We rent robots to car-body and press shops, and I want our own floor-standing six-axis arm for spot welding and heavy handling. Plan on 300 a year. It has to carry 120 kg with the load's centre 250 mm beyond the tool face, and reach 2.7 m from its turning axis to the wrist centre. Speeds: 100°/s on the three big axes, 140°/s on forearm roll and wrist bend, 210°/s on the tool's twist. It should swing at least 130° each way. Tools fit an ISO 9409-1-125-6-M10 face.

Renters are rough. They drive the big axes into their ends at speed, and afterwards I want to change a cheap piece, not a casting. Cables get torn off wherever one link moves past the next, so none may hang outside there. Two people with hand tools must be able to change any motor on the customer's floor, and greasing can't mean stripping the arm. Expect weld spatter, dust and oil mist, and 5 to 40 °C.

Our trucks and cranes limit the arm to 1,700 kg. The foot, with its sockets, must stand on a steel floor plate 1 m square, which we drill for M20 bolts to suit you. It runs from our existing cabinet: 3 × 200 V servo power, 24 V for brakes, 5 V for encoders, through three size 24B plugs at the back. The arm without the cabinet should cost us no more than €28,000 to build. How you get there is up to you.

**Design reasoning**

The payload weighs 120 × 9.81 = 1177 N. If I put the wrist centre 240 mm behind the tool face, the load hangs 490 mm from it. With the hand bent square, that is 577 N m on bend or roll, and about 620 with the hand's own weight. From an elbow 1650 mm behind the wrist, the payload alone makes 1177 × 2.14 = 2520 N m. With the forearm and hand I estimate 3500.

**Where the forearm's drive goes**

The obvious layout puts the forearm's motor and reducer at the elbow. The shoulder then carries the whole moment, about 7800 N m by my estimate, plus the drive itself: 97 kg × 9.81 × 0.906 m = 860 N m at full lean. That calls for a larger reducer than the 4410 N m size.

Instead I keep both drives at the shoulder. One swings the 1000 mm lower arm. The other swings a 360 mm crank, and a rear link parallel to the arm tilts the forearm. The moment now splits. The lower arm's drive sees the weight beyond the elbow, 352 kg × 9.81 × 0.906 = 3130 N m, and about 4300 with arm and link. The crank's sees the 3500. Two identical 4410 N m cycloidal reducers, 171:1, and two identical 7 kW motors just do it on these estimates, which suits the price. A balancer would ease the arm's drive, but it is one more thing for renters to neglect, so I leave it out for now; whether the thin margin allows that stays open.

The linkage must stay off its dead centres, so I allow 30° to 150° between crank and link. At the 150° end, with the arm far forward, the link carries 3500 / (0.36 × sin 30°) = 19 kN. There a straight link would pass only 180 mm from the shoulder axis, and the arm's hub has a radius of 205. So the link is bowed back about 200 mm and made 110 deep at the middle, where the bow bends it to about 40 MPa. Its 50 mm pins, held at one end, see 19.4 kN × 35 mm, or 55 MPa.

The crank's motor sits straight behind its reducer. The lower arm's sits 354 mm back and down, driving through a pinion, an idler and an equal pinion. This costs a gear case and brings 33 kg closer to the swivel axis.

For the swivel, a solid reducer would push the harness outside. I take a hollow one with a 100 mm bore, 35.6:1, and add 96:22 spur gears, 155:1 in all. Its own bearings carry the turret.

**Three axes through one forearm**

Motors at the wrist would be simplest to gear. But two of them, 9.3 kg each at 1.65 m, add 300 N m to the crank's load, and their cables would have to follow the roll. I put all three 2 kW motors behind the elbow, where they counterweight the forearm, and run concentric shafts forward.

Roll gets a 59:1 reducer at the elbow. Its output turns a steel spindle in two taper roller bearings. Their pressure lines lie 130 mm apart, so about 3400 N m puts 26 kN on each, against a static rating of 204 kN for the smaller. Bend goes through a 35 × 3 tube, a 2:1 bevel pair and a 41:1 reducer. Twist goes through a 15 mm shaft, two mitre pairs, three equal spur gears and an 81:1 reducer. At peak that shaft carries 1029 / 81 = 12.7 N m and winds up 2.9°, which is 0.04° at the tool.

Left free over 1.28 m, the twist shaft would whip at about 1100 rpm. Three acetal bushes inside the tube shorten its longest span to about 410 mm. The tube, carrying both, has its own bending speed: about 2200 rpm if its ends act as hinges, over twice that if they act as clamped. The tube turns at up to about 1940 rpm and the shaft inside it at 2880, which would shake a tube with hinged ends. How firmly its ends are held must be worked out before release; if too loosely, it needs a bearing at mid-length. Either way, the first build must be tested over the whole range.

**What gets cast, and in what**

At 300 a year, sand castings with machined seats fit the cost aim. Die-casting tools of this size would not pay back, and weldments would need much fitting and stress relief. The base, turret, gear case, lower arm, crank, link, elbow bracket and wrist castings are ductile iron, the bracket in a stronger grade that is austempered before it is machined. The elbow housing, its lid and the forearm are A356, because iron there would weigh 2.6 times as much at the far end of the arm. At the forearm's thin end, 98 mm outside and 74 inside, the payload gives 871 N m and 14 MPa.

The forearm is 1265 mm long and our lathe takes 1000, so it is cast in two and joined from inside by twelve M10 screws. Cored rooms need prints and draft, and machined faces get 3 mm of stock. Spur gears are hobbed and bevels milled, all in 16MnCr5, case-hardened, with only their seats ground. We leave the flanks as hardened, each tooth 0.1 mm thin for play. Pins, spacers and short shafts are turned steel; the two long shafts are sawn from ground stock.

**Crashes and cables**

The turret's dog, with a polyurethane buffer on each side, meets a 50 mm pin pressed into the base. The drive's 7840 N m at 248 mm is 31.6 kN, acting 67 mm above the pin's seat: 173 MPa in S235, below yield. A harder hit bends the pin, which is driven out from below. It is pressed in by only 0.01 mm, so about 17 kN from a low jack in the connector box moves it. The box's floor ends right under the pin's axis, 107 mm below its foot. So the harness is first unclipped and pushed aside, and the jack stands on a 20 mm steel bar that reaches from the box's floor to a 73 mm block on the floor plate. A new pin chilled by 40 K shrinks 0.024 mm and drops in. Under a plain skirt the pin couldn't leave, for the gap over the box is 45 mm. So the skirt has a notch over 80 mm wide, which stands at the pin when the arm is turned 30° to the right and passes one bent by up to 15°. With the arm stretched and loaded I estimate 2600 kg m² about the swivel, so a hit at 100°/s brings ½ × 2600 × 1.745² = 3960 J. The pin bends at about 235 × 50³ / 6 = 4.9 kN m, so it could lean by 46°. One bent past 15° is first sawn off just above the box, through the 45 mm gap, and leaves in two pieces. To clear the post behind it, 287 mm high, the 157 mm pin rises until its top is at 444; the notch reaches 455. The rim of the reducer's seat would catch the pin by 2 mm, so it is cut back there. Lower arm, tilt and linkage run into polyurethane blocks held by two screws each. The worst block sees 11,000 N m at 182 mm, about 24 MPa.

The harness enters behind the base, is clipped, and rises through the swivel's bore in an acetal liner. The wrist motors' cables go on through a slot in the lower arm's hub, up inside the arm, and out between the elbow's cheeks over a roller.

**Building and servicing it**

Swivel reducer and turret go onto the base first. Crank and lower arm are lowered between the cheeks as a pair, and the shoulder reducers slide in from outside. The upper arm is built on a bench, with the wrist plugged into keyed sleeves, then pinned into the fork; the link follows. Every pinion is smaller than the hole its motor covers, so each motor comes off by its own four screws. The axis must be propped first, since the brake leaves with the motor. Props slip, so each axis that can fall needs a bolted lock for any pose, still to be worked out. Grease nipples and outlet plugs are reached from outside, except the twist reducer's outlet, which lies in the tool flange's recess, under the tool.

**Against the brief**

- Payload: met on rating except at the lower arm's drive, to be tested. Roll and bend hold 620 N m against 760 and 784, the crank's drive 3500 against 4410. The lower arm's drive holds 4300 against 4410, the thinnest margin here, and on an estimate that shows nothing. The sum must be redone from weighed parts; if it exceeds 4410, the arm needs a balancer or a larger reducer. I estimate 260 MPa in the elbow bracket at the drive's peak; it needs a strain-gauge test. Common ductile iron yields at 250 and a break drops the load, so the bracket is cast in EN-GJS-800-10, a tough grade that yields at 500; thickening it would eat into the arm drive's margin.
- Reach: met. 435 + 906 + 1648 = 2989 mm, with the arm 65° forward and the forearm 17° down, as the linkage requires.
- Speeds: met on gearing. The fastest motor, twist with roll and bend added, turns 2880 rpm of 3000. Lifting full load at full lean and 100°/s takes 7.5 kW, plus the gears' losses, from a 7 kW motor, so only briefly; how often, with 40 °C around it, is to be worked out, then to be tested.
- Swing: met, 150° each way.
- Tool face: met, with a 160 mm rim, an 80 mm recess, and six M10 and a 10 mm dowel hole on a 125 mm circle.
- Crashes: not shown yet. The pin bends only at 4.9 / 0.067 = 73 kN; whether the turret's dog and the base's boss bear that, and the castings behind the blocks a hit at speed, must be worked out. The blocks' squeeze, the pin's bend, and changing blocks and pin with the arm in place, are to be tested. With the arm more than 18° forward, only the controller ends the tilt's downward travel at 90°. Up to 29° forward, the linkage's blocks, 3° past its 30° limit, end it by 104°, where the forearm still clears the turret by 499 − 212 − 76 = 211 mm, seen from the side. Further forward the wrist meets the floor first, which no stop prevents: the elbow is then at most 890 + 1000 × cos 29° = 1765 mm high, and the wrist centre can hang √(1650² + 240²) = 1667 below it, which leaves 98, the wrist's own radius. The tilt needs a further stop there, which must shift with the arm's lean and isn't designed yet. Roll, bend and twist have no stops.
- Cables: met for the arm's own; none hangs outside where links pass each other. The tool's hoses and cables have no way inside. That breaks your rule: may they run outside, in a sleeve that's cheap to replace?
- Motor change: not met until the locks exist; the largest motor weighs 33 kg, and the change is to be timed. Greasing: met, though the tool must come off for one outlet plug.
- Spatter, dust and temperature: missed at the connector box and the motors' cables. Lip seals and O-rings guard bearings and reducers, which is to be tested, but the box's covers have no gasket. Oil mist will get in, so both covers need one, and the box needs a removable wall with cable seals toward the pedestal, which is open below and through the swivel's bore. Still to be worked out: how 3 mm covers press evenly on a raw cast face with screws up to 243 mm apart, and how the wall seals round twelve cables and past the stop pin's boss. The cables at the motors lie open to spatter and need sleeves. For 5 to 40 °C nothing is shown: the grease's drag when cold, and the heat of motors and bundled cables, must be calculated.
- Mass: about 1500 kg estimated, against 1700 allowed; to be weighed.
- Foot: met, 892 × 746 mm with sockets. Your plate needs eight M20 bolts, at ±275 mm lengthwise and ±307 across from the bolts' middle, and at ±337 and ±245.
- Supply: met in voltages and plugs. Whether the cabinet can give each big motor 42 A, and 100 A at peak, is to be checked.
- Cost: not costed, so I can't yet promise your €28,000; castings, bought parts and hours must be priced before release. Sand castings, only two motor sizes, paired shoulder reducers and unground teeth serve it. The last costs backlash, and the 810 mm tall turret needs a portal mill for its swivel seats.

The model that follows lacks the locks, the tilt's further stop, the sealed box and the sleeves over the motors' cables. I won't release it until all are in.

design.py (build123d, millimetres) builds the pieces and their assembly, and ends with product, the parts list, where each made piece names the folder of its shop programs. Its other words: bodies: what moves as one, the first standing still; joins: how the copies of a body hold; joints: a tree, each at 0 in the pose drawn; loops: pins that close a linkage; couples: gears, screws, belts and cables; cables: drawn only; order: each copy with the way it comes from, and how far; show: about six seconds of the product at work; stands: false if it is held, hung or bolted down; mounted: what a wall, door or bench holds; carries: the load of its use; yearly: how many are made in a year; spec: the ratings, loads, sizes and flows of such a product; drives: what moves each axis; tools: tool points with their payload; tolerances: datums, sizes and fits that matter, by piece. Part 1 of 5:

FILE: design.py
"""Six-axis parallel-link industrial arm, 120 kg.

Pieces are drawn with x forward, y to the robot's left and z up; FLOOR turns the robot to face -y.
A casting is its skin less its cored room, both with machining stock; seats, pads and holes are then cut from it.
"""

import math
from functools import cache
from typing import NamedTuple

from build123d import *


# ---------------------------------------------------------------- axes and links
SHOULDER_X, SHOULDER_Z = 435, 890
LOWER_ARM = 1000  # also the rear link, pin to pin
LEAN = 42  # the lower arm leans back from upright
CRANK, CRANK_DIP = 360, 12  # crank and elbow lever point this far below the rear horizontal
RISE = 240  # elbow pin up to the forearm's axis
FOREARM = 1650  # elbow pin forward to the wrist centre
HAND = 240  # wrist centre to the tool face
PIN_X, PIN_Z = -CRANK * math.cos(math.radians(CRANK_DIP)), -CRANK * math.sin(math.radians(CRANK_DIP))
SWIVEL_RANGE, SHOULDER_RANGE, TILT_RANGE = (-150, 150), (LEAN - 50, LEAN + 65), (-30, 90)  # from the pose as drawn
LINKAGE_RANGE = (30, 150)  # between crank and link: the controller keeps it 30 degrees from both dead centres
OVERRUN = 3  # degrees from the end of a range to its stop

# ---------------------------------------------------------------- shop allowances
STOCK = 3  # on cast faces that are machined
DRAFT = 1.5
LEAD_IN = 0.5
O_RING_LEAD = (1.2, 1.2 / math.tan(math.radians(30)))  # width and depth of the lead-in on a bore that takes an O-ring; no chamfer mill gives 20 degrees
PRESS = 0.04  # interference on the diameter
SEAT = 0.01  # that of a rolling bearing's seat
IDLER_FIT = 0.015  # M6, for an outer ring that turns under its load; the standing inner ring slides on (g6), and the bearing has C3 clearance
WARM_FIT = 0.09  # for a cup in aluminium, which goes into the warmed housing and is still tight 35 K over the room
PLAY = 0.06  # clearance of pilots, off the male part
SLOT_PLAY, SLOT_ROOM = 0.02, 0.5  # of a dowel in its slot: across, and toward each end
BACKLASH = 0.1  # off each tooth's thickness; the shop has no gear grinder, so the flanks stay as they are hardened
PITCH = {3: 0.5, 4: 0.7, 5: 0.8, 6: 1, 8: 1.25, 10: 1.5, 12: 1.75, 16: 2, 24: 3}
CLEAR = {3: 3.4, 4: 4.5, 5: 5.5, 6: 6.6, 8: 9, 10: 11, 12: 13.5, 16: 17.5, 20: 24}
HEAD = {3: 5.5, 4: 7, 5: 8.5, 6: 10, 8: 13, 10: 16, 12: 18, 16: 24}  # ISO 4762
SOCKET = {3: 2.5, 4: 3, 5: 4, 6: 5, 8: 6, 10: 8, 12: 10, 16: 14}
KEYS = {15: (5, 5, 3, 2.3), 22: (6, 6, 3.5, 2.8), 30: (8, 7, 4, 3.3), 35: (10, 8, 5, 3.3)}  # DIN 6885, by shaft: width, height, depth in shaft, in hub
TOOLING = 8  # holes by which a casting is screwed to the mill's plate
# Each axis has two reamed holes by which it is zeroed. On axes 2 and 3 they line up for a setting pin, with the lower arm upright and the forearm level;
# on the others they lie side by side, for a gauge with two pins
ZERO_PIN, ZERO_GAUGE = 12, 6
BUFFER_D, BUFFER_HIGH, BUFFER_STUD = 40, 20, 20  # the swivel's
BLOCK_PLATE = 6  # the steel under a stop block
CORD, CORD_GROOVE = 2.5, (3.4, 2)  # of all O-rings; width and depth of their grooves
BORE_CLIPS = {32: (33.7, 1.3, 1.2, 3.2, 5.4, 4), 35: (37, 1.6, 1.5, 3.4, 5.4, 6.8), 62: (65, 2.15, 2, 5.5, 7.3, 8)}  # DIN 472, by bore: the groove and its width; the ring's thickness, width, lug and gap


# ---------------------------------------------------------------- features
def level(z, x=0, y=0, out=1):
    return Plane((x, y, z), (1, 0, 0), (0, 0, out))


def across(y, x=0, z=0, out=1):
    return Plane((x, y, z), (1, 0, 0), (0, out, 0))


def along(x, y=0, z=0, out=1):
    return Plane((x, y, z), (0, 1, 0), (out, 0, 0))


def polar(radius, angle):
    return radius * math.cos(math.radians(angle)), radius * math.sin(math.radians(angle))


def spots(on, points):
    return [on.location * Pos(*point) for point in points]


def ring(on, circle, count, start=0):
    return spots(on, [polar(circle / 2, start + 360 * k / count) for k in range(count)])


def radial(on, radius, angle, z=0):
    """A place on a round about the plane's normal, looking outward."""
    return on.location * Rot(0, 0, angle) * along(radius, 0, z).location


def mirrored(*points):
    """Each (x, y) with its twin at -y."""
    return [(x, side * y) for x, y in points for side in (1, -1)]


class Seat(NamedTuple):
    """Stepped bore under a plane: (diameter, depth), widest first; depth 0 faces the plane. cored: the hole that is cast. sealed: the step that an O-ring goes into.
    The step under a faced mouth has a lead-in, and so has the step eased."""
    on: Plane
    steps: list
    cored: float = 0
    stock: float = STOCK + 1
    sealed: float = 0
    eased: float = 0


class Spigot(NamedTuple):
    """A round of diameter d that stands high under a plane, cleared out to the diameter reach."""
    on: Plane
    d: float
    high: float
    reach: float


class Pad(NamedTuple):
    """A face milled flat within a belt of circles."""
    on: Plane
    circles: list
    stock: float = STOCK + 1


class Holes(NamedTuple):
    """Equal holes; z of each place points out of the metal. thread: the tap's size; depth: of the thread or the full diameter."""
    at: list
    d: float
    depth: float
    through: bool = True
    thread: float = 0
    pitch: float = 0
    reamed: bool = False

    @property
    def drilled(self):
        return self.depth + (0 if self.through else 3 * self.pitch + self.reamed)


class Slot(NamedTuple):
    """A slot for a dowel of diameter d. It runs along x of its place, toward the pilot or dowel that centres the piece, so it only clocks."""
    at: Location
    d: float
    depth: float

    @property
    def circles(self):
        return [(s * SLOT_ROOM, 0, (self.d + SLOT_PLAY) / 2) for s in (-1, 1)]


def tapped(at, size, depth, through=False, pitch=None):
    pitch = pitch or PITCH[size]
    return Holes(at, math.ceil((size - pitch) * 10 - 0.01) / 10, depth, through, size, pitch)


def clear(at, size, depth):
    return Holes(at, CLEAR[size], depth)


def dowelled(at, d, depth, through=False):
    return Holes(at, d, depth, through, reamed=True)


def grease_port(at, depth, through=False):
    return tapped(at, 10, depth, through, pitch=1)


def slotted(on, spot, centre, d, depth):
    """The slot for a dowel at this spot of a plane; centre: where the pilot or the first dowel stands."""
    return Slot(on.location * Pos(*spot) * Rot(0, 0, math.degrees(math.atan2(spot[1] - centre[1], spot[0] - centre[0]))), d, depth)


class Block(NamedTuple):
    """A stop block of hard polyurethane, bonded to a steel plate: its face, and its height with the plate. Two sunk screws hold it."""
    size: tuple
    high: float

    @property
    def screws(self):
        return mirrored((0, self.size[1] // 4))


def block_holes(stop, seats):
    return tapped([place for seat in seats for place in spots(seat, stop.screws)], 6, 12)


def clip_groove(bore, z):
    """Diameter, start and end of a circlip's groove in a bore."""
    return BORE_CLIPS[bore][0], z, z + BORE_CLIPS[bore][1]


def belt(circles):
    """The outline of a belt laid anticlockwise round circles (x, y, r); it runs hollow round those with r < 0."""
    if len(circles) == 1:
        return Face(Wire.make_circle(circles[0][2], level(0, *circles[0][:2])))
    pairs = list(zip(circles, circles[1:] + circles[:1]))
    normals = [math.atan2(y1 - y0, x1 - x0) - math.acos((r0 - r1) / math.hypot(x1 - x0, y1 - y0)) for (x0, y0, r0), (x1, y1, r1) in pairs]
    rim = lambda c, a: Vector(c[0] + c[2] * math.cos(a), c[1] + c[2] * math.sin(a))
    edges = []
    for (circle, following), came, goes in zip(pairs, normals[-1:] + normals, normals):
        turn = (goes - came) % math.tau if circle[2] > 0 else -((came - goes) % math.tau)
        edges += [Edge.make_three_point_arc(rim(circle, came), rim(circle, came + turn / 2), rim(circle, goes)), Edge.make_line(rim(circle, goes), rim(following, goes))]
    return Face(Wire(edges))


def grown(circles, by):
    return [(x, y, r + by) for x, y, r in circles]


def oblong(x0, x1, y0, y1, r):
    return [(x1 - r, y0 + r, r), (x1 - r, y1 - r, r), (x0 + r, y1 - r, r), (x0 + r, y0 + r, r)]


def centred(size, r, x=0, y=0):
    return oblong(x - size[0] / 2, x + size[0] / 2, y - size[1] / 2, y + size[1] / 2, r)


def about(centre, points):
    return [(centre[0] + x, centre[1] + y) for x, y in points]


def slab(circles, on, thick, edge=0, draft=DRAFT):
    """A belt's outline raised from a plane with draft, its far edge rounded."""
    outline = belt(circles)
    solid = Solid.extrude_taper(outline, (0, 0, abs(thick)), draft) if draft else Solid.extrude(outline, (0, 0, abs(thick)))
    if edge:
        solid = solid.fillet(edge, solid.faces().sort_by(Axis.Z)[-1].edges())
    return (solid if thick > 0 else solid.mirror(Plane.XY)).moved(on.location)


def side(circles, y0, y1, edge=0, draft=DRAFT):
    """A slab whose outline (x, z) is seen from the side, from y0 to y1."""
    return slab(circles, across(y0, out=-1), y0 - y1, edge, draft)


def parted(circles, half, edge=0, draft=DRAFT):
    """Two side slabs that meet at the mould's parting, y = 0."""
    return side(circles, 0, half, edge, draft).fuse(side(circles, 0, -half, edge, draft))


def course(points):
    """The edges of a closed line in the xz plane through corners (r, z), or (r, z, radius) where they are rounded."""
    at, marks = [Vector(p[0], 0, p[1]) for p in points], []
    for k, point in enumerate(points):
        back, on = (at[k - 1] - at[k]).normalized(), (at[(k + 1) % len(at)] - at[k]).normalized()
        half, radius = math.radians(back.get_angle(on)) / 2, point[2] if len(point) > 2 else 0
        leg = radius / math.tan(half)
        marks.append((at[k] + back * leg, at[k] + (back + on).normalized() * radius * (1 / math.sin(half) - 1), at[k] + on * leg) if radius else (at[k],))
    edges = []
    for mark, following in zip(marks, marks[1:] + marks[:1]):
        edges += ([Edge.make_three_point_arc(*mark)] if len(mark) > 1 else []) + [Edge.make_line(mark[-1], following[0])]
    return edges


def contour(points):
    return Face(Wire(course(points)))


def spun(points, on=Plane.XY):
    """A contour revolved about the plane's normal."""
    return Solid.revolve(contour(points), 360, Axis.Z).moved(on.location)


def drum(d, z0, z1, on=Plane.XY, bore=0):
    return spun([(bore / 2, z0), (d / 2, z0), (d / 2, z1), (bore / 2, z1)], on)


def block(x0, x1, y0, y1, z0, z1):
    return Solid.make_box(x1 - x0, y1 - y0, z1 - z0, level(z0, x0, y0))


def sector(on, thick, r0, r1, first, last, half):
    """What a stop between two radii, half long to each side, covers as it swings from the first angle to the last."""
    rim = lambda r, beyond: [polar(r, a) for a in (first - beyond, (first + last) / 2, last + beyond)]
    outer, inner = (rim(r, math.degrees(math.asin(half / r))) for r in (r1, r0))
    edges = [Edge.make_three_point_arc(*outer), Edge.make_line(outer[2], inner[2]), Edge.make_three_point_arc(*inner[::-1]), Edge.make_line(inner[0], outer[0])]
    return Solid.extrude(Face(Wire(edges)), (0, 0, thick)).moved(on.location)


def stop_seat(on, radius, angle, way, ahead):
    """A face that looks round the plane's normal, anticlockwise if way is 1, and lies ahead of the radius at this angle."""
    return Plane(on.location * Rot(0, 0, angle) * across(way * ahead, radius, 0, way).location)


def blended(part, radius, where):
    """The part with a cast fillet along the edges whose middle passes the test."""
    return part.fillet(radius, [edge for edge in part.edges() if where(edge @ 0.5)])


def cutters(feature):
    """The solids that a seat, spigot, pad, slot or set of holes takes away."""
    if isinstance(feature, Slot):
        return [slab(feature.circles, Plane(feature.at).offset(-feature.depth), feature.depth + 0.5, draft=0)]
    if isinstance(feature, Pad):
        return [slab(feature.circles, feature.on, feature.stock, draft=0)]
    if isinstance(feature, Spigot):
        r = feature.d / 2
        return [spun([(0, 0), (r - LEAD_IN, 0), (r, -LEAD_IN), (r, -feature.high), (feature.reach / 2, -feature.high), (feature.reach / 2, STOCK + 1), (0, STOCK + 1)], feature.on)]
    if isinstance(feature, Seat):
        points, top = [(0, feature.stock)], feature.stock
        for d, depth in feature.steps:
            wide, deep = O_RING_LEAD if d == feature.sealed else (LEAD_IN, LEAD_IN)
            points += [*[(d / 2 + wide, top)] * (top > 0), (d / 2 + wide, min(top, 0)), (d / 2, min(top, 0) - deep)] if top == 0 or d in (feature.sealed, feature.eased) else [(d / 2, top)]
            points.append((d / 2, top := -depth))
        return [spun([*points, (0, top)], feature.on)]
    r, major, end = feature.d / 2, (feature.thread or feature.d) / 2, -feature.drilled
    wall = [(major, end), (0, end)] if feature.through else [*([(major, -feature.depth), (r, -feature.depth)] if feature.thread else []), (r, end), (0, end - r * math.tan(math.radians(31)))]
    hole = spun([(0, 0.5), (major, 0.5), *wall])
    return [hole.moved(place) for place in feature.at]


def machine(*features):
    """Cuts the features from the piece that is being built."""
    for feature in features:
        add(cutters(feature), mode=Mode.SUBTRACT)


class Turned(NamedTuple):
    """A lathe piece along z from 0: (diameter, length) of each step outside, and of each step of its bore."""
    outer: list
    inner: list = []

    @property
    def length(self):
        return sum(length for _, length in self.outer)


def flank(steps, way):
    """Corners (r, z) along a lathe piece's steps, with a lead-in on each outside corner; way is 1 outside and -1 in a bore."""
    points, z = [], 0
    for k, (d, length) in enumerate(steps):
        ease = [LEAD_IN * (d > 0 and (j in (-1, len(steps)) or way * (d - steps[j][0]) > 4 * LEAD_IN)) for j in (k - 1, k + 1)]
        points += [(d / 2 - way * ease[0], z)] + [(d / 2, z + ease[0])] * bool(ease[0])
        z += length
        points += [(d / 2, z - ease[1])] * bool(ease[1]) + [(d / 2 - way * ease[1], z)]
    return points


def section(piece):
    return contour(flank(piece.outer, 1) + flank(piece.inner or [(0, piece.length)], -1)[::-1])


def hub_keyway(shaft, z0, z1):
    width, _, _, depth = KEYS[shaft]
    return block(0, shaft / 2 + depth, -(width + PRESS) / 2, (width + PRESS) / 2, z0, z1)


def key_shape(shaft, length, z, high):
    """A round-ended key, or its seat, on the +x side of a shaft along z."""
    width, _, depth, _ = KEYS[shaft]
    return slab([(0, z + way * (length - width) / 2, width / 2) for way in (-1, 1)], along(shaft / 2 - depth), high, draft=0)


def tooth_angle(module, teeth, r):
    """Half the angle that a 20 degree involute tooth fills at radius r."""
    involute, pressure = lambda a: math.tan(a) - a, math.radians(20)
    return (math.pi / 2 - BACKLASH / module) / teeth + involute(pressure) - involute(math.acos(min(module * teeth / 2 * math.cos(pressure) / r, 1)))


def tooth_flank(module, teeth):
    """(radius, half angle) at the root, at the foot of the involute, half way up it and at the tip."""
    pitch = module * teeth / 2
    root, tip = pitch - 1.25 * module, pitch + module
    foot = max(pitch * math.cos(math.radians(20)), root + 0.25 * module)
    return [(r, tooth_angle(module, teeth, max(r, foot))) for r in (root, foot, 0.55 * foot + 0.45 * tip, tip)]


def tooth_gaps(module, teeth):
    """The ring round a spur gear's teeth; one tooth stands on +x."""
    marks, edges = tooth_flank(module, teeth), []
    for k in range(teeth):
        up, down, following = ([Vector(*polar(r, 360 * n / teeth + way * math.degrees(a))) for r, a in marks] for n, way in ((k, -1), (k, 1), (k + 1, -1)))
        edges += [Edge.make_line(*up[:2]), Edge.make_three_point_arc(*up[1:]), Edge.make_three_point_arc(up[3], polar(marks[3][0] + 0.2, 360 * k / teeth), down[3]),
                  Edge.make_three_point_arc(*down[:0:-1]), Edge.make_line(down[1], down[0]), Edge.make_line(down[0], following[0])]
    return Face(Wire.make_circle(marks[3][0] + 1), [Wire(edges)])


class Spur(NamedTuple):
    """A spur gear: its teeth are the blank's first step. shaft: its keyed bore, if it has one; groove: for its bearing's circlip."""
    module: float
    teeth: int
    blank: Turned
    shaft: float = 0
    holes: tuple = ()
    groove: tuple = ()


def spur(module, teeth, face, hub=(), inner=(), shaft=0, holes=()):
    outer = [(module * (teeth + 2), face), *hub]
    return Spur(module, teeth, Turned(outer, list(inner) or [(shaft, Turned(outer).length)]), shaft, holes)


def idler(module, teeth, face, hub, lip, bore, width):
    """A spur gear on one bearing, whose outer ring lies between a lip and a circlip."""
    return spur(module, teeth, face, [hub], [(lip, IDLER_LIP), (bore - IDLER_FIT, face + hub[1] - IDLER_LIP)])._replace(groove=clip_groove(bore, IDLER_LIP + width))


def centres(a, b):
    return a.module * (a.teeth + b.teeth) / 2


class Bevel(NamedTuple):
    """A straight bevel gear with its apex at the origin and its teeth facing +z. back: corners (r, z) from behind the teeth round to its front."""
    teeth: int
    mate: int
    face: float
    back: list
    shaft: float = 0
    keys: tuple = ()
    module: float = 2.5

    def point(self, height, width=0, share=1):
        """A point on the back cone, height above the pitch circle; share moves it toward the apex."""
        cone = math.atan2(self.teeth, self.mate)
        return Vector(self.module * self.teeth / 2 + height * math.cos(cone), width, height * math.sin(cone) - self.module * self.mate / 2) * share

    @property
    def toe(self):
        return 1 - self.face / (self.module * math.hypot(self.teeth, self.mate) / 2)

    @property
    def outline(self):
        return [(p.X, p.Z) for p in (self.point(self.module, share=self.toe), self.point(self.module), self.point(-1.6 * self.module))] + self.back

    @property
    def gap(self):
        """(height, half width) up one side of a tooth gap, on the back cone."""
        virtual = self.teeth * math.hypot(self.teeth, self.mate) / self.mate
        return [(r * math.cos(math.pi / virtual - a) - self.module * virtual / 2, r * math.sin(math.pi / virtual - a)) for r, a in tooth_flank(self.module, virtual)]


def bevel_gap(gear):
    wires = []
    for share in (1.05, 0.5):
        left, right = ([gear.point(h, way * w, share) for h, w in [*gear.gap, (1.5 * gear.module, gear.gap[-1][1] + 0.3 * gear.module)]] for way in (1, -1))
        flanks = [edge for p in (left, right) for edge in (Edge.make_line(*p[:2]), Edge.make_three_point_arc(*p[1:4]), Edge.make_line(*p[3:]))]
        wires.append(Wire([*flanks, Edge.make_line(left[0], right[0]), Edge.make_line(left[-1], right[-1])]))
    return Solid.make_loft(wires, ruled=True)


# ---------------------------------------------------------------- bought drives
class Servo(NamedTuple):
    """An AC servo motor: flange face at z = 0, shaft toward +z, sockets toward -y. The shaft's journal ends in a shoulder, and its end is tapped."""
    square: float
    flange: float
    body: float
    cap_d: float
    length: float
    pilot: float
    circle: float
    screw: int
    shaft: float
    shaft_length: float
    journal: float
    shoulder: float
    end_screw: int
    socket_d: float
    socket_high: float

    @property
    def sockets(self):
        """(z, height above the axis, diameter) of the power socket and of the encoder's."""
        return (0.75 * -self.body, self.square / 2 + self.socket_high, self.socket_d), (-(self.body + self.length) / 2, self.square / 2 + self.socket_high - 8, 0.7 * self.socket_d)

    def end_hole(self, z):
        return tapped([level(z).location], self.end_screw, {8: 19, 10: 22}[self.end_screw])  # DIN 332 D


class Reducer(NamedTuple):
    """A reducer: output face at z = 0, input side toward +z. Bolt rings are (circle, count, thread). Its dowel lies on +x and its grease way on -x, each (radius, diameter).
    through: the output's screws go in from behind. bare: it has no output bearings or seal of its own. face_rings: (bore, x) of the O-rings in its output face.
    centre: the hole through the middle of its carrier, by which an anvil backs a solid input while its gear is pressed on."""
    out_d: float
    body_d: float
    flange_d: float
    flange: tuple
    length: float
    case_bolts: tuple
    out_bolts: tuple
    input_d: float
    dowel: tuple
    way: tuple
    bore: float = 0
    sunk: bool = False
    through: bool = False
    bare: bool = False
    face_rings: tuple = ()
    centre: float = 0

    @property
    def span(self):
        """z of the case's front, and of the carrier's back."""
        return self.flange[0] if self.sunk else 12, self.length - 2

    @property
    def groove(self):
        """z of the O-ring, on the side of the flange that goes into the seat."""
        return self.flange[1] + 10 if self.flange[1] < self.length else self.flange[0] - 10

    @property
    def heads(self):
        """z at which the heads of its through screws bear."""
        return self.span[1] - 8 - self.out_bolts[2] / 2


MAIN_MOTOR = Servo(square=176, flange=20, body=232, cap_d=116, length=288, pilot=114.3, circle=200, screw=12, shaft=35, shaft_length=50, journal=40, shoulder=8, end_screw=10, socket_d=56, socket_high=18)
WRIST_MOTOR = Servo(square=130, flange=14, body=160, cap_d=88, length=205, pilot=110, circle=145, screw=8, shaft=22, shaft_length=55, journal=30, shoulder=18, end_screw=8, socket_d=40, socket_high=10)
PILOT_DEPTH = 6
SWIVEL_RV = Reducer(320, 380, 440, (65, 90), 115, (410, 12, 16), (250, 12, 16), 150, (125, 12), (145, 8), bore=100, face_rings=((115, 0), (14, -145)))
SHOULDER_RV = Reducer(280, 328, 370, (76, 100), 100, (348, 16, 12), (220, 12, 16), 60, (110, 12), (122, 8), through=True, face_rings=((175, 0), (265, 0)))
OUTLET_WAY = 300  # their grease leaves by the rims of crank and hub, forward and down
ROLL_RV = Reducer(124, 152, 186, (66, 82), 82, (170, 12, 8), (104, 12, 8), 56, (39, 10), (39, 8), bore=40, through=True, bare=True)
BEND_RV = Reducer(124, 160, 194, (6, 38), 64, (176, 12, 8), (96, 8, 10), 46, (48, 10), (32, 8), sunk=True, centre=32)
TWIST_RV = Reducer(104, 128, 160, (6, 32), 62, (144, 12, 6), (64, 8, 8), 30, (32, 8), (23.5, 8), sunk=True, centre=22)


def case_ring(reducer, on):
    circle, count, _ = reducer.case_bolts
    return ring(on, circle, count, 180 / count)


def out_ring(reducer, on):
    circle, count, _ = reducer.out_bolts
    return ring(on, circle, count, 180 / count)


def out_dowel(reducer, on, depth, through=False):
    return dowelled(spots(on, [(reducer.dowel[0], 0)]), reducer.dowel[1], depth, through)


def out_slot(reducer, on, depth):
    """For a dowel that is pressed into the reducer's carrier."""
    return slotted(on, (reducer.dowel[0], 0), (0, 0), reducer.dowel[1], depth)


def out_way(reducer, on):
    return spots(on, [(-reducer.way[0], 0)])


def outlet(reducer, on, rim, below):
    """The holes that lead a carrier's grease way from its seat out to a plug in the rim, which is the first of them."""
    mouth = [radial(on, rim, 180, -below)]
    return grease_port(mouth, 12), Holes(mouth, 9, round(rim - reducer.way[0] + 4), False), Holes(out_way(reducer, on), 7, below - 1, False)


def motor_ring(motor, on):
    return ring(on, motor.circle, 4, 45)


# ---------------------------------------------------------------- gears
SWIVEL_INPUT_BOLTS = (130, 6)
IDLER_LIP = 2
DRIVE_PINION = spur(3, 22, 26, hub=[(54, 18)], shaft=35)  # an end screw and washer clamp each pinion against its shaft's shoulder
SWIVEL_WHEEL = spur(3, 96, 24, inner=[(110, 12), (250, 12)], holes=(clear(ring(level(12), *SWIVEL_INPUT_BOLTS), 8, 12),))
SHOULDER_IDLER = idler(3, 96, 24, hub=(76, 8.5), lip=56, bore=62, width=23.8)._replace(holes=(Holes(ring(level(24), 170, 8), 50, 24),))
# The roll and bend motors drive through idlers: their pinions are then small enough to come out through the lid, and the teeth run under 8 m/s
WRIST_PINION = spur(2, 28, 22, hub=[(44, 25)], shaft=22)
WRIST_IDLER = idler(2, 35, 16, hub=(44, 7), lip=31, bore=35, width=15.9)
ROLL_INPUT_BOLTS = (70, 6, 30)
ROLL_GEAR = spur(2, 46, 16, hub=[(84, 6)], inner=[(55 - SEAT, 13), (48, 9)], holes=(clear(ring(level(0, out=-1), *ROLL_INPUT_BOLTS), 6, 22),))
BEND_GEAR = spur(2, 36, 16, hub=[(40, 9)], shaft=30)
TWIST_GEAR = spur(2, 30, 14, hub=[(25, 4), (19, 3)], shaft=15)  # its nose passes between the lugs of the bearing's circlip
TWIST_IDLER = idler(2, 30, 14, hub=(42, 2), lip=28, bore=32, width=9)
SHIM = 0.5  # chosen at assembly, to set a bevel's mesh or the preload of taper roller bearings
MITRE_BACK = 36  # from the apex to its bearing
MITRE = Bevel(20, 20, 11, [(12, -27.83), (12, SHIM - MITRE_BACK), (7.5 - PRESS / 4, SHIM - MITRE_BACK), (7.5 - PRESS / 4, -16)], shaft=15)
BEND_WHEEL = Bevel(40, 20, 14, [(46, -38), (20, -38), (20, -52), (11 - PRESS / 4, -52), (11 - PRESS / 4, -29), (32.3, -29)], shaft=22)
NECK_BEARINGS_Z, SHANK_END = (-167, -68), -210  # outer faces of the bend pinion's two bearings, and the end that slides into the bend tube's sleeve
SHANK_GROOVE = (28.6, NECK_BEARINGS_Z[0] - 1.6, NECK_BEARINGS_Z[0])  # DIN 471, 30 shaft
SHANK = [(15 + SEAT / 2, NECK_BEARINGS_Z[1] + SHIM), (15 + SEAT / 2, SHANK_GROOVE[2]), *((SHANK_GROOVE[0] / 2, z) for z in SHANK_GROOVE[:0:-1]), (15 - PLAY / 2, SHANK_GROOVE[1]), (15 - PLAY / 2, SHANK_END + 1.5), (13.5, SHANK_END)]
QUILL_SEAL, STUB_SEAL = (15, 21, 3), (34, 52, 8)  # between the concentric shafts: they keep the gearbox's and the wrist's grease out of the dry forearm
QUILL_SEAT, PINION_SEAL_Z = QUILL_SEAL[1] - 2 * PRESS, -MITRE_BACK - 11
SHANK_BORE = [(12 - SEAT / 2, SHANK_END), (12 - SEAT / 2, SHANK_END + 5), (8.5, SHANK_END + 5), (8.5, PINION_SEAL_Z), (QUILL_SEAT / 2, PINION_SEAL_Z), (QUILL_SEAT / 2, -MITRE_BACK - 7),
              (14 - SEAT / 2, -MITRE_BACK - 7), (14 - SEAT / 2, -36.64)]  # a 6802 and a 6902 hold the twist stub both ways
BEND_PINION = Bevel(20, 40, 14, [(19, -51.79), (19, SHANK[0][1]), *SHANK, *SHANK_BORE], keys=[(30, 20, SHANK_END + 20)])

# ---------------------------------------------------------------- base
PLATE_X, PLATE_LONG, PLATE_WIDE, PLATE_THICK = -25, 375, 345, 52  # its middle, half sizes and thickness
BULGE, BULGE_HALF = 28, 205  # the middle of each side stands out
STEP_R, STEP_FRONT, STEP_HALF, STEP_Z = 275, 335, 150, 112
PEDESTAL_R, PEDESTAL_Z = 215, 290
BASE_WALL = 22
BOX_X, BOX_HALF, BOX_Z = -465, 212, 250  # connector box, cast on behind
FOOT, RELIEF = 150, 3  # corner feet, and the gap between them
SWIVEL_Z = PEDESTAL_Z - 5  # the reducer's output face
PEDESTAL_ROOF = SWIVEL_Z - 30
UNDER_POCKETS = [(oblong(-440, 352, -178, 178, 25), 26), (oblong(-232, 182, -346, 346, 25), 26), (oblong(-436, -150, -172, 172, 25), 46),
                 ([(0, 0, 236), (STEP_FRONT - 48, 32 - STEP_HALF, 22), (STEP_FRONT - 48, STEP_HALF - 32, 22)], STEP_Z - BASE_WALL - 4)]  # outline and roof
CORNERS = [(a, b) for a in (1, -1) for b in (1, -1)]
STOP_R, STOP_D, STOP_TOP = 248, 50, 337  # the swivel's stop pin stands behind the pedestal, inside the turret's skirt
ZERO_POST, ZERO_Z = oblong(-325, -290, -18, 18, 8), (272, 308)  # a post on the box, under the skirt's rim; the holes in both


def clip_rise(bore):
    """The middle of a P-clip's loop over its seat."""
    return bore / 2 + 2.5


def clip_reach(bore):
    """And from its screw."""
    return clip_rise(bore) + 6


def corner_spots(z, *insets):
    return spots(level(z), [(PLATE_X + a * (PLATE_LONG - dx), b * (PLATE_WIDE - dy)) for a, b in CORNERS for dx, dy in insets])


FEET = [Pad(level(0, PLATE_X + a * (PLATE_LONG - FOOT / 2), b * (PLATE_WIDE - FOOT / 2), -1), oblong(-FOOT / 2 - 5, FOOT / 2 + 5, -FOOT / 2 - 5, FOOT / 2 + 5, 5)) for a, b in CORNERS]
PEDESTAL_SEAT = Seat(level(PEDESTAL_Z), [(2 * PEDESTAL_R + 6, 0), (SWIVEL_RV.out_d, 5), (100, 13), (90, 36)], cored=80)
PEDESTAL_UNDER = Seat(level(PEDESTAL_ROOF, out=-1), [(290, 0)], cored=196)
FLOOR_HOLES = clear(corner_spots(PLATE_THICK, (100, 38), (38, 100)), 20, PLATE_THICK + STOCK)
EYE_HOLES = tapped([place * Rot(0, 0, 45) for place in corner_spots(PLATE_THICK, (33, 33))], 24, PLATE_THICK + STOCK, through=True)
PEDESTAL_HOLES = clear(out_ring(SWIVEL_RV, PEDESTAL_UNDER.on), 16, 30)
CARRIER_ON = level(SWIVEL_Z).rotated((0, 0, -90))  # the reducer's carrier, with its grease way on the left
PEDESTAL_SLOT = out_slot(SWIVEL_RV, CARRIER_ON, 16)
PEDESTAL_DRAIN = outlet(SWIVEL_RV, CARRIER_ON, PEDESTAL_R + 0.5, 14)
PEDESTAL_VENT = Holes([radial(level(170), PEDESTAL_R + 3, -80)], 12, BASE_WALL + 4)
PANEL_ON = along(BOX_X, z=(BOX_Z + 40) / 2, out=-1)
WINDOW_HIGH, MULLION = 72, (47, 86)  # half the box's height inside, and the post between socket panel and battery cover
PANEL_SPOTS, HATCH_SPOTS = mirrored((-188, 88), (MULLION[0] + 8, 88)), mirrored((MULLION[1] - 8, 88), (188, 88))
PANEL_HOLES = tapped(spots(PANEL_ON, PANEL_SPOTS + HATCH_SPOTS), 6, 15)
BOX_FLOOR, BOX_UNDER = PANEL_ON.origin.Z - WINDOW_HIGH, UNDER_POCKETS[2][1]
BASE_CLIP_AT, BASE_CLIP_BORES, BOND_AT = [(-300, -60), (-330, 0)], (50, 22), (-400, -101)  # power and signal bundles, and the base's earth
BOX_FLOOR_HOLES = tapped(spots(level(BOX_UNDER, out=-1), [(x, clip_reach(bore) - y) for (x, y), bore in zip(BASE_CLIP_AT, BASE_CLIP_BORES)] + [(BOND_AT[0], -BOND_AT[1])]), 6, BOX_FLOOR - BOX_UNDER, through=True)
STOP_SEAT = Seat(level(BOX_Z, -STOP_R), [(STOP_D, 70)], cored=40)  # a bent pin is driven out through the cored hole
BASE_ZERO = dowelled([along(-325, 0, ZERO_Z[0], -1).location], ZERO_PIN, 35, through=True)


def plate_outline():
    """Four corner ears, and between them sides that stand out."""
    circles = []
    for turn, (a, b) in enumerate([(PLATE_LONG, PLATE_WIDE), (PLATE_WIDE, PLATE_LONG)] * 2):
        edge = [(a + 25, -BULGE_HALF - 48, -25), (a + BULGE - 20, -BULGE_HALF + 8, 20), (a + BULGE - 20, BULGE_HALF - 8, 20), (a + 25, BULGE_HALF + 48, -25), (a - 22, b - 22, 22)]
        c, s = polar(1, 90 * turn)
        circles += [(PLATE_X + x * c - y * s, x * s + y * c, r) for x, y, r in edge]
    return circles


@cache
def base_skin():
    step = [(0, 0, STEP_R), (STEP_FRONT - 25, -STEP_HALF + 10, 25), (STEP_FRONT - 25, STEP_HALF - 10, 25)]
    with BuildPart() as skin:
        add(slab(plate_outline(), level(RELIEF), PLATE_THICK - RELIEF, 7))
        add(slab(step, level(PLATE_THICK - 1), STEP_Z - PLATE_THICK + 1, 12, draft=4))
        add(spun([(0, STEP_Z - 1), (PEDESTAL_R + 44, STEP_Z - 1), (PEDESTAL_R + 4, STEP_Z + 1, 22), (PEDESTAL_R, PEDESTAL_Z + STOCK), (0, PEDESTAL_Z + STOCK)]))
        add(blended(skin.part, 12, lambda p: abs(p.Z - PLATE_THICK) < 0.01 and abs(p.Y) < STEP_R + 5 and -STEP_R - 5 < p.X < STEP_FRONT + 5 and math.hypot(p.X, p.Y) < 372), mode=Mode.REPLACE)
        add(slab([(BOX_X - 20, -BOX_HALF + 15, 15), (-200, -BOX_HALF + 50, 50), (-200, BOX_HALF - 50, 50), (BOX_X - 20, BOX_HALF - 15, 15)], level(RELIEF), BOX_Z - RELIEF, 12))
        split(bisect_by=along(BOX_X))
        add(slab(ZERO_POST, level(BOX_Z - 1), ZERO_Z[0] - BOX_Z + 16, 5))
        for foot in FEET:
            add(slab(grown(foot.circles, -3.5), level(RELIEF + 1, foot.on.origin.X, foot.on.origin.Y), -RELIEF - STOCK - 1, draft=0) & slab(grown(plate_outline(), -2), level(10), -20, draft=0))
    return skin.part


@cache
def base_room():
    inside = PEDESTAL_R - BASE_WALL
    with BuildPart() as room:
        add(spun([(0, -40), (STEP_R - BASE_WALL - 4, -40), (STEP_R - BASE_WALL - 6, STEP_Z - BASE_WALL - 2, 15), (inside + 3, STEP_Z - BASE_WALL, 25), (inside, PEDESTAL_ROOF + 1, 15), (160, PEDESTAL_ROOF + 1), (146, PEDESTAL_ROOF - STOCK),
                  (104, PEDESTAL_ROOF - STOCK), (98, PEDESTAL_ROOF + 1), (40, PEDESTAL_ROOF + 1), (40, PEDESTAL_Z + 40), (0, PEDESTAL_Z + 40)]))
        for half, end in ((168, -220), (125, -100)):  # the box, and the harness's way on into the pedestal
            add(slab(oblong(-half, half, -WINDOW_HIGH, WINDOW_HIGH, 20), PANEL_ON.offset(1), BOX_X - end, draft=0))
        add(block(BOX_X, BOX_X + 16, *MULLION, BOX_FLOOR - 1, BOX_Z), mode=Mode.SUBTRACT)
        add(spun([(0, 0), (46, 0), (44, -82, 8), (0, -82)], STOP_SEAT.on), mode=Mode.SUBTRACT)
        add(drum(STOP_SEAT.cored, -90, 30, STOP_SEAT.on))
        add(block(BOX_X - 60, BOX_X, -190, 190, RELIEF, BOX_Z - 20))
        for pocket, roof in UNDER_POCKETS:
            add(slab(pocket, level(-40), roof + 40, 8))
    return room.part


def make_base():
    with BuildPart() as base:
        add(base_skin())
        add(base_room(), mode=Mode.SUBTRACT)
        machine(*FEET, PEDESTAL_SEAT, PEDESTAL_UNDER, FLOOR_HOLES, EYE_HOLES, PEDESTAL_HOLES, PEDESTAL_SLOT, *PEDESTAL_DRAIN, PEDESTAL_VENT, PANEL_HOLES, BOX_FLOOR_HOLES, STOP_SEAT, BASE_ZERO)
    return base.part


# ---------------------------------------------------------------- turret
SKIRT_R, SKIRT_Z, SKIRT_WALL, SKIRT_STEP = 300, 295, 18, 80
# the round skirt flows into the cheeks; at each step up: front, rear, right, left, front radius, rear radius
SKIRT_ROWS = [(302, 301, 300, 300, 275, 290), (302, 301, 300, 300, 232, 250), (304, 300, 299, 298, 185, 225), (318, 286, 282, 278, 115, 190), (372, 250, 256, 246, 50, 120), (500, 200, 238, 226, 16, 50)]
DECK_Z = 483
HOLLOW_ROWS = {DECK_Z: (282, 273, 271, 269, 140, 240), 535: (290, 260, 256, 252, 92, 196), 615: (332, 216, 230, 208, 30, 106), 676: (404, 166, 210, 196, 14, 50)}  # the same inside, by height
CHEEK_IN, CHEEK_OUT, DRUM_R = 147, 242, 207
ZERO_BOSS_Y = 156
CASE_Y = 230  # the far cheek's face, under the gear case
CHIN_X, CHIN_Z = 250, 668
OUTPUT_Y = 138  # output faces of the shoulder reducers
SWIVEL_SEAT_Z = SWIVEL_Z + SWIVEL_RV.flange[1]
SWIVEL_WHEEL_Z = 435
SWIVEL_MOTOR_WAY, SWIVEL_MOTOR_Z = 165, 486
SWIVEL_MOTOR_AT = polar(centres(DRIVE_PINION, SWIVEL_WHEEL), SWIVEL_MOTOR_WAY)
TRAIN_WAY = 200  # the lower arm's motor lies back and down from its reducer
IDLER_AT = polar(centres(DRIVE_PINION, SHOULDER_IDLER), TRAIN_WAY)
FAR_MOTOR_AT = polar(2 * centres(DRIVE_PINION, SHOULDER_IDLER), TRAIN_WAY)
RATING_ON = Plane((312, -72, 474), (*polar(1, 88), 0), (*polar(1, -2), 0))
RATING_SIZE, RATING_SPOTS = (126, 76), mirrored((-56, 31), (56, 31))
CHEEK = [(SHOULDER_X, SHOULDER_Z, DRUM_R + 5), (-125, 700, 90), (-70, 600, 60), (200, 620, 40)]
CASE_OUTLINE = [(0, 0, DRUM_R - 2), (*FAR_MOTOR_AT, 138)]
CASE_SPOTS = [polar(196, TRAIN_WAY + a) for a in (100, 140, 180, 220, 260)] + about(IDLER_AT, [polar(163, TRAIN_WAY + a) for a in (75, -75)]) + about(FAR_MOTOR_AT, [polar(126, TRAIN_WAY + a) for a in (80, 0, -80)])
CASE_DOWEL = about(FAR_MOTOR_AT, [polar(126, TRAIN_WAY - 58)])
CABLE_PORTS, PORT_D = [(-55, 690), (-112, 655)], 40  # through both cheeks; they pass a cable with its socket modules on
SHOULDER_SIDE = across(0, SHOULDER_X, SHOULDER_Z, -1)  # angles about the shoulder are seen from the right
EYE_R = 62  # of crank, link and elbow lever
DOG_HALF = 20  # the dog that meets the swivel's stop pin
DOG_SPAN = 180 - SWIVEL_RANGE[1] - OVERRUN - math.degrees(math.asin((DOG_HALF + BUFFER_HIGH + STOP_D / 2) / STOP_R))
PIN_GATE, PIN_GATE_WAY = oblong(215, SKIRT_R + 60, -45, 45, 20), 210  # a notch in the skirt: with the turret 30 degrees to the right, a bent stop pin rises in it and leaves over the zero post
# The stop blocks bear a drive's peak torque with 24 MPa at most. An overrun at rated speed (630 J of the lower arm, 1150 J of the tilt) squeezes them by 30 to 40 %
STOP_BLOCK, NOTCH_BLOCK, TILT_BLOCK = Block((50, 80), 86), Block((50, 55), 86), Block((80, 80), 56)
ARM_STOP_WAY, ARM_STOP_R, ARM_STOP_Y = 201, 182, 88  # a lug on the far cheek holds the forward stop in a notch of the lower arm's hub
FORWARD_STOP = stop_seat(SHOULDER_SIDE.offset(-ARM_STOP_Y - NOTCH_BLOCK.size[1] / 2), ARM_STOP_R, ARM_STOP_WAY, 1, -NOTCH_BLOCK.high)
ARM_LUG_AT, ARM_LUG_SIZE, LUG_Y = (120, 295), (56, 100), 196  # on the lower arm's far side; it meets the back stop, on a horn of the far cheek
BACK_STOP = stop_seat(SHOULDER_SIDE.offset(-CHEEK_IN - STOP_BLOCK.size[0] / 2), ARM_LUG_AT[1], 90 + LEAN - SHOULDER_RANGE[0] + OVERRUN, -1, ARM_LUG_AT[0] - ARM_LUG_SIZE[0] / 2 - STOP_BLOCK.high)
HORN_SEAT = Plane(BACK_STOP.location * Rot(DRAFT, 0, 0) * Rot(0, 0, 90))
TILT_STOP = stop_seat(SHOULDER_SIDE.offset(106), CRANK, 180 + CRANK_DIP - TILT_RANGE[0] + OVERRUN, -1, -EYE_R - TILT_BLOCK.high)  # under the eyes of crank and link
ZERO_ARM_AT, ZERO_CRANK_AT = (104, 196), polar(260, 180 + CRANK_DIP)

TURRET_SEAT = Seat(level(SWIVEL_SEAT_Z, out=-1), [(448, 0), (SWIVEL_RV.body_d, 27)], cored=SWIVEL_RV.body_d - 2 * STOCK, sealed=SWIVEL_RV.body_d)
DECK_SEAL_SEAT = Seat(level(DECK_Z + STOCK), [(134, 0), (110, 13), (96, 24)], cored=88)
SWIVEL_MOTOR_SEAT = Seat(level(SWIVEL_MOTOR_Z, *SWIVEL_MOTOR_AT), [(MAIN_MOTOR.pilot, PILOT_DEPTH)], cored=90)
SWIVEL_MOTOR_PAD = Pad(SWIVEL_MOTOR_SEAT.on, oblong(-92, 92, -92, 92, 12))
NEAR_DRUM_SEAT = Seat(across(-CHEEK_OUT, SHOULDER_X, SHOULDER_Z, -1), [(400, 0), (SHOULDER_RV.flange_d, 28), (SHOULDER_RV.body_d, 96)], cored=SHOULDER_RV.body_d - 2 * STOCK, sealed=SHOULDER_RV.body_d)
FAR_DRUM_SEAT = Seat(across(CASE_Y, SHOULDER_X, SHOULDER_Z), [(2 * DRUM_R, 0), (SHOULDER_RV.flange_d, 16), (SHOULDER_RV.body_d, 84)], cored=SHOULDER_RV.body_d - 2 * STOCK, sealed=SHOULDER_RV.body_d)
CASE_PAD = Pad(FAR_DRUM_SEAT.on, [(x, -z, r + 2) for x, z, r in CASE_OUTLINE])
SWIVEL_CASE_HOLES = tapped(case_ring(SWIVEL_RV, TURRET_SEAT.on), 16, 28)
SWIVEL_MOTOR_HOLES = tapped(motor_ring(MAIN_MOTOR, SWIVEL_MOTOR_SEAT.on), 12, 23, through=True)
NEAR_DRUM_HOLES = tapped(case_ring(SHOULDER_RV, NEAR_DRUM_SEAT.on.offset(-28)), 12, 28)
FAR_DRUM_HOLES = tapped(case_ring(SHOULDER_RV, FAR_DRUM_SEAT.on.offset(-16)), 12, 26)
CASE_HOLES = tapped(spots(FAR_DRUM_SEAT.on, [(x, -z) for x, z in CASE_SPOTS]), 8, 16)
TURRET_DOWEL_HOLE = dowelled(spots(FAR_DRUM_SEAT.on, [(x, -z) for x, z in CASE_DOWEL]), 8, 12)
CHEEK_TOOLING = Holes([across(s * (CHEEK_OUT + 6), *at, s).location for at in [(-62, 745), (-15, 650), *about((-125, 700), [polar(42, a) for a in (60, 120, 180, 240)])] for s in (-1, 1)], TOOLING, 52)
DECK_PORTS = grease_port(spots(level(DECK_Z), [(95, -95), (95, 95)]), 20, through=True)  # inlet, and vent for the first fill
WALL_BOSS = [across(y, 262, 549, out) for y, out in ((-274, -1), (-214, 1))]  # the swivel's nipple stands outside the near wall, and a hose leads from there to the inlet
WALL_PORT = grease_port([WALL_BOSS[0].location], (WALL_BOSS[1].origin - WALL_BOSS[0].origin).Y, through=True)  # tapped right through from outside, with a nut tap
DRUM_PAD_HOLE = tapped([along(SHOULDER_X + 137, -188, SHOULDER_Z + 178).location], 10, 18)
DOG_HOLES = tapped([stop_seat(level(STOP_TOP - BUFFER_D / 2), STOP_R, s * DOG_SPAN, s, DOG_HALF).location for s in (-1, 1)], 8, BUFFER_STUD + 2)
TURRET_BLOCK_HOLES = [block_holes(NOTCH_BLOCK, [FORWARD_STOP]), block_holes(TILT_BLOCK, [TILT_STOP]), block_holes(STOP_BLOCK, [HORN_SEAT])]
TURRET_ZEROS = [dowelled([along(-SKIRT_R - 1, 0, ZERO_Z[1], -1).location], ZERO_PIN, SKIRT_WALL + 2, through=True),
                dowelled([across(CASE_Y - 4, *about((SHOULDER_X, SHOULDER_Z), [ZERO_ARM_AT])[0]).location], ZERO_PIN, CASE_Y - 4 - CHEEK_IN, through=True),
                dowelled(spots(NEAR_DRUM_SEAT.on, [ZERO_CRANK_AT]), ZERO_PIN, CHEEK_OUT - ZERO_BOSS_Y, through=True)]
HARNESS_D = 40  # the wrist's six cables in their clips
CLIP_RISE, CLIP_REACH = clip_rise(HARNESS_D), clip_reach(HARNESS_D)
TURRET_CLIP = Plane((CHIN_X, 26, 590), (0, 0, 1), (-1, 0, 0))
TURRET_CLIP_HOLE = tapped(spots(TURRET_CLIP, [(0, -CLIP_REACH)]), 6, 14)
POST_Z, POST_BORES = 538, (HARNESS_D, 28)  # clips on two posts of the deck take the swivel's twist off the main motors' plugs: left two motors' cables, right one's
POST_CLIPS = [Plane((x, y, POST_Z), (0, 1, 0), (0, 0, 1)) for x, y in ((-30, 92), (-34, -92))]

POST_HOLES = tapped([clip.location * Pos(0, -clip_reach(bore)) for clip, bore in zip(POST_CLIPS, POST_BORES)], 6, 14)
RATING_HOLES = tapped(spots(RATING_ON, RATING_SPOTS), 4, 10)


def skirt_section(front, rear, right, left, front_r, rear_r):
    """Front and rear are crowned at the parting, for draft."""
    end = lambda x, r, a, b: [(x - math.copysign(r + 0.03 * abs(y), x), y, r) for y in (a - math.copysign(r, a), 0, b - math.copysign(r, b))]
    return belt(end(front, front_r, -right, left) + end(-rear, rear_r, left, -right))


@cache
def turret_skin():
    pad = [(SHOULDER_X - 45, SHOULDER_Z + 190, 25), (SHOULDER_X - 45, SHOULDER_Z + 120, 25), (SHOULDER_X + 118, SHOULDER_Z + 120, 25), (SHOULDER_X + 118, SHOULDER_Z + 197, 18)]
    joint = [(SHOULDER_X + x, SHOULDER_Z + z, r) for x, z, r in CASE_OUTLINE]
    crest = [HORN_SEAT.from_local_coords((27, s * STOP_BLOCK.size[1] / 2, -4)) for s in (1, -1)]
    with BuildPart() as skin:
        add(side(CHEEK, 0, -CHEEK_OUT, 10, 1))
        add(side(CHEEK, 0, CASE_Y, 6, 1))
        add(side(pad, 0, -CHEEK_OUT + 14, 8, 1))
        add(side(pad, 0, CASE_Y - 4, 8, 1))
        add(side([*((p.X, p.Z, 4) for p in crest), (70, 900, 4), (260, 1010, 4)], crest[0].Y, LUG_Y + 6, 3))  # the horn
        loft([skirt_section(*row).moved(Pos(0, 0, SKIRT_Z + k * SKIRT_STEP)) for k, row in enumerate(SKIRT_ROWS)])
        add(side(grown(joint, 7), CASE_Y + 70, CASE_Y + STOCK, draft=3), mode=Mode.SUBTRACT)  # room for the gear case
        add(side([(SHOULDER_X, SHOULDER_Z, 199)], 1 - CHEEK_OUT, -CHEEK_OUT - STOCK))
        add(side(grown(joint, -4), CASE_Y - 8, CASE_Y + STOCK).cut(side(grown(joint, -26), CASE_Y - 9, CASE_Y + 9, draft=-DRAFT)))
        add(slab(oblong(-69, 69, -44, 44, 8), RATING_ON, -25, draft=0))
        add(slab([(0, 0, 14)], WALL_BOSS[0].offset(-30), 30, 3))
    return skin.part


@cache
def turret_gap():
    """The core between the cheeks, with the pockets in them and their bores."""
    gap = [(-330, DECK_Z + 15, 15), (CHIN_X - 30, DECK_Z + 30, 30), (CHIN_X + 70, CHIN_Z - 70, -70), (670, CHIN_Z + 15, 15), (670, 1130, 15), (-330, 1130, 15)]
    pocket = [(266, 1000, 9), (-125, 700, 62), (-140, 560, 25), (240, 560, 25), (384, 686, 9), (SHOULDER_X, SHOULDER_Z, -190)]
    foot = [(190, 885, 8), (262, 870, 4), (290, 1020, 4), (140, 962, 4)]  # a web across the far pocket's corner carries the forward stop's lug
    with BuildPart() as hollow:
        loft([skirt_section(*row).moved(Pos(0, 0, z)) for z, row in HOLLOW_ROWS.items()], ruled=True)
        add(block(CHIN_X - 40, 450, -12, 14, DECK_Z - 5, 700), mode=Mode.SUBTRACT)  # a rib for the harness clip
    with BuildPart() as core:
        add(parted(gap, CHEEK_IN, 8, 0))
        add(side(pocket, -CHEEK_IN + 10, -CHEEK_OUT + 36, 5))
        add(side(pocket, CHEEK_IN - 10, CASE_Y - 28, 5))
        add(hollow.part)
        for seat in (NEAR_DRUM_SEAT, FAR_DRUM_SEAT):
            add(spun([(0, -100), (seat.cored / 2, -100), (seat.cored / 2, STOCK - seat.steps[1][1]), (seat.steps[1][0] / 2 - STOCK, STOCK - seat.steps[1][1]), (seat.steps[1][0] / 2 - STOCK, 40), (0, 40)], seat.on))
        add(slab(grown(SWIVEL_MOTOR_PAD.circles, -2), level(DECK_Z - 1, *SWIVEL_MOTOR_AT), SWIVEL_MOTOR_Z + STOCK - DECK_Z + 1), mode=Mode.SUBTRACT)
        add(slab([(0, 0, 65)], level(DECK_Z - 1), 2 * STOCK + 1), mode=Mode.SUBTRACT)
        add([slab(oblong(-27, 35, -NOTCH_BLOCK.size[1] / 2, 45, 4), FORWARD_STOP, -64, 4, 0), side(foot, CHEEK_IN, CHEEK_IN + 26, draft=0), slab(centred(TILT_BLOCK.size, 4), TILT_STOP, -90, draft=0)], mode=Mode.SUBTRACT)
        add([drum(26, -36, 0, WALL_BOSS[1]), drum(36, ZERO_BOSS_Y, CHEEK_OUT - 20, SHOULDER_SIDE).moved(Pos(ZERO_CRANK_AT[0], 0, ZERO_CRANK_AT[1]))], mode=Mode.SUBTRACT)
        add([slab([(0, 0, 13)], level(DECK_Z - 1, place.position.X, place.position.Y), POST_Z - DECK_Z + 1, 2) for place in POST_HOLES.at], mode=Mode.SUBTRACT)
        add([drum(PORT_D, -CHEEK_OUT - 40, CHEEK_OUT + 40, across(0, *at)) for at in CABLE_PORTS])
    return core.part


@cache
def turret_room():
    """The core under the deck: skirt, reducer seat and gear chamber."""
    inside, seat, roof = SKIRT_R - SKIRT_WALL, SWIVEL_SEAT_Z - STOCK, SWIVEL_WHEEL_Z + 29
    motor, floor = level(0, *SWIVEL_MOTOR_AT), SWIVEL_WHEEL_Z - 12
    with BuildPart() as core:
        add(spun([(0, SKIRT_Z - 40), (inside, SKIRT_Z - 40), (inside - 2, roof, 15), (226, roof, 12), (222, seat), (TURRET_SEAT.cored / 2, seat), (TURRET_SEAT.cored / 2, roof, 12), (44, roof), (44, DECK_Z + 20), (0, DECK_Z + 20)]))
        add(slab([(0, 0, SWIVEL_MOTOR_SEAT.cored / 2 + SKIRT_WALL)], motor.offset(roof + 1), floor - SKIRT_WALL - roof, 8).cut(drum(SWIVEL_RV.case_bolts[0], 0, DECK_Z)), mode=Mode.SUBTRACT)  # the boss behind the pinion's pocket
        add([drum(SWIVEL_MOTOR_SEAT.cored, floor, DECK_Z + 20, motor), drum(26, floor - 8, floor, motor)])
        add(sector(level(SKIRT_Z + 2), BUFFER_D + 2, STOP_R - 22, inside + 5, -DOG_SPAN, DOG_SPAN, DOG_HALF), mode=Mode.SUBTRACT)
        add([block(STOP_R + 6, inside + 5, -8, 8, STOP_TOP, roof).rotate(Axis.Z, s * DOG_SPAN) for s in (-1, 1)], mode=Mode.SUBTRACT)  # the dog's ribs
        add(slab(PIN_GATE, level(SKIRT_Z - 20).rotated((0, 0, PIN_GATE_WAY)), 180, 8))  # it also cuts back the rim of the reducer's seat
    return core.part


def make_turret():
    with BuildPart() as turret:
        add(turret_skin())
        add([turret_gap(), turret_room()], mode=Mode.SUBTRACT)
        machine(TURRET_SEAT, DECK_SEAL_SEAT, SWIVEL_MOTOR_PAD, SWIVEL_MOTOR_SEAT, NEAR_DRUM_SEAT, CASE_PAD, FAR_DRUM_SEAT)
        machine(SWIVEL_CASE_HOLES, SWIVEL_MOTOR_HOLES, NEAR_DRUM_HOLES, FAR_DRUM_HOLES, CHEEK_TOOLING, CASE_HOLES, TURRET_DOWEL_HOLE, DRUM_PAD_HOLE)
        machine(DECK_PORTS, WALL_PORT, TURRET_CLIP_HOLE, POST_HOLES, RATING_HOLES, DOG_HOLES, *TURRET_BLOCK_HOLES, *TURRET_ZEROS)
    return turret.part


# ---------------------------------------------------------------- gear case on the far cheek, about the shoulder axis
TRAIN_Y, CASE_RIM, CASE_ROOF, FAR_MOTOR_Y = 254, 246, 283, 305
CASE_FACE = Pad(across(CASE_Y, out=-1), grown(CASE_OUTLINE, 3))
CASE_PILOT = Seat(CASE_FACE.on, [(SHOULDER_RV.flange_d, TRAIN_Y - CASE_Y - 1)], cored=SHOULDER_RV.flange_d - 2 * STOCK)
CASE_DOWEL_HOLE = dowelled(spots(CASE_FACE.on, CASE_DOWEL), 8, CASE_RIM - CASE_Y, through=True)
CASE_DOMES = [((0, 0, 27), 298, FAR_MOTOR_Y + STOCK), ((*IDLER_AT, 43), 290, 303)]  # over the pinion's end screw and the idler's hub: circle inside, roof, top
IDLER_BOSS = Seat(across(TRAIN_Y + SHOULDER_IDLER.groove[1], *IDLER_AT, -1), [(46, 0), (25, 24)])
FAR_MOTOR_SEAT = Seat(across(FAR_MOTOR_Y, *FAR_MOTOR_AT), [(MAIN_MOTOR.pilot, PILOT_DEPTH)], cored=90)
FAR_MOTOR_PAD = Pad(FAR_MOTOR_SEAT.on, oblong(-94, 94, -94, 94, 12))
FAR_MOTOR_HOLES = tapped(motor_ring(MAIN_MOTOR, FAR_MOTOR_SEAT.on), 12, 23, through=True)
CASE_SCREW_SEATS = [Seat(across(CASE_RIM, x, z), [(16, 0)], stock=55) for x, z in CASE_SPOTS]
CASE_SCREW_HOLES = clear([seat.on.location for seat in CASE_SCREW_SEATS], 8, CASE_RIM - CASE_Y)
CASE_PORTS = grease_port([across(CASE_ROOF + 13, x, z).location for x, z in about(IDLER_AT, [polar(100, TRAIN_WAY + a) for a in (-90, 90)])], 14, through=True)  # nipple and vent


@cache
def gear_case_skin():
    with BuildPart() as skin:
        add(side(CASE_OUTLINE, CASE_Y - STOCK, CASE_RIM, 4))
        add(side([(0, 0, 197)], CASE_RIM - 1, TRAIN_Y + 9, 12, 3))
        add(side([(0, 0, 72), (*IDLER_AT, 161)], CASE_RIM - 2, CASE_ROOF + 13, 8))
        add(side(centred((182, 182), 16, *FAR_MOTOR_AT), CASE_RIM - 1, FAR_MOTOR_Y + STOCK))
        add([side(grown([circle], 12), CASE_ROOF, top, 5) for circle, _, top in CASE_DOMES])
    return skin.part


@cache
def gear_case_room():
    with BuildPart() as room:
        add(side([(0, 0, CASE_PILOT.cored / 2)], CASE_Y - 30, TRAIN_Y - 1, 0, 0))
        add(side([(0, 0, 55), (*IDLER_AT, 151)], CASE_Y - 30, CASE_ROOF, 0, 0))
        add(side(centred((160, 160), 10, *FAR_MOTOR_AT), CASE_Y - 30, CASE_ROOF, 0, 0))
        add(side([(*FAR_MOTOR_AT, FAR_MOTOR_SEAT.cored / 2)], CASE_Y - 30, FAR_MOTOR_Y + 30, 0, 0))
        add([side([circle], CASE_ROOF - 1, roof, 3, 0) for circle, roof, _ in CASE_DOMES])
        add(side([(*IDLER_AT, 20)], CASE_DOMES[1][1] + 1, IDLER_BOSS.on.origin.Y - STOCK), mode=Mode.SUBTRACT)
    return room.part


def make_gear_case():
    with BuildPart() as case:
        add(gear_case_skin())
        add(gear_case_room(), mode=Mode.SUBTRACT)
        machine(CASE_FACE, CASE_PILOT, IDLER_BOSS, FAR_MOTOR_PAD, FAR_MOTOR_SEAT, *CASE_SCREW_SEATS, FAR_MOTOR_HOLES, CASE_SCREW_HOLES, CASE_DOWEL_HOLE, CASE_PORTS)
    return case.part


# ---------------------------------------------------------------- lower arm: z along it from the shoulder axis, x toward its front
ARM_HALF, ARM_WALL, HUB_R, EAR_R = 136, 15, 205, 76
HUB_NEAR, HUB_FAR, SLOT, SLOT_TOP = -107, 143, (-24, 76), 112
HUB_WALL = 32
FORK_HALF, CROTCH, RAMP = 85, 858, 665
ARM_OUTLINE = [(0, 0, HUB_R), (92, 700, 40), (0, LOWER_ARM, EAR_R), (-900, 440, -900), (-68, 265, -68)]
BEVEL, BEVEL_OUTLINE = 34, [(300, -60, 45), (378, 281, -200), (92, 700, 40), (292, 936, -200), (250, 1220, 45), (-300, 1220, 45), (-300, -60, 45)]  # along both front edges, running out at hub and ears
BROW, BROW_TOP = [(0, 0, HUB_R - 2), (160, 700, 40)], 185  # the arch over the hub's slot, from the side
CORE_HOLES, CORE_HOLE_SIZE = [(66, 350), (62, 682)], (38, 62)
BUSH_D, BUSH_AT = 56, [level(SLOT_TOP, 85, sum(SLOT) / 2, -1), level(CROTCH)]  # where the harness goes in and out
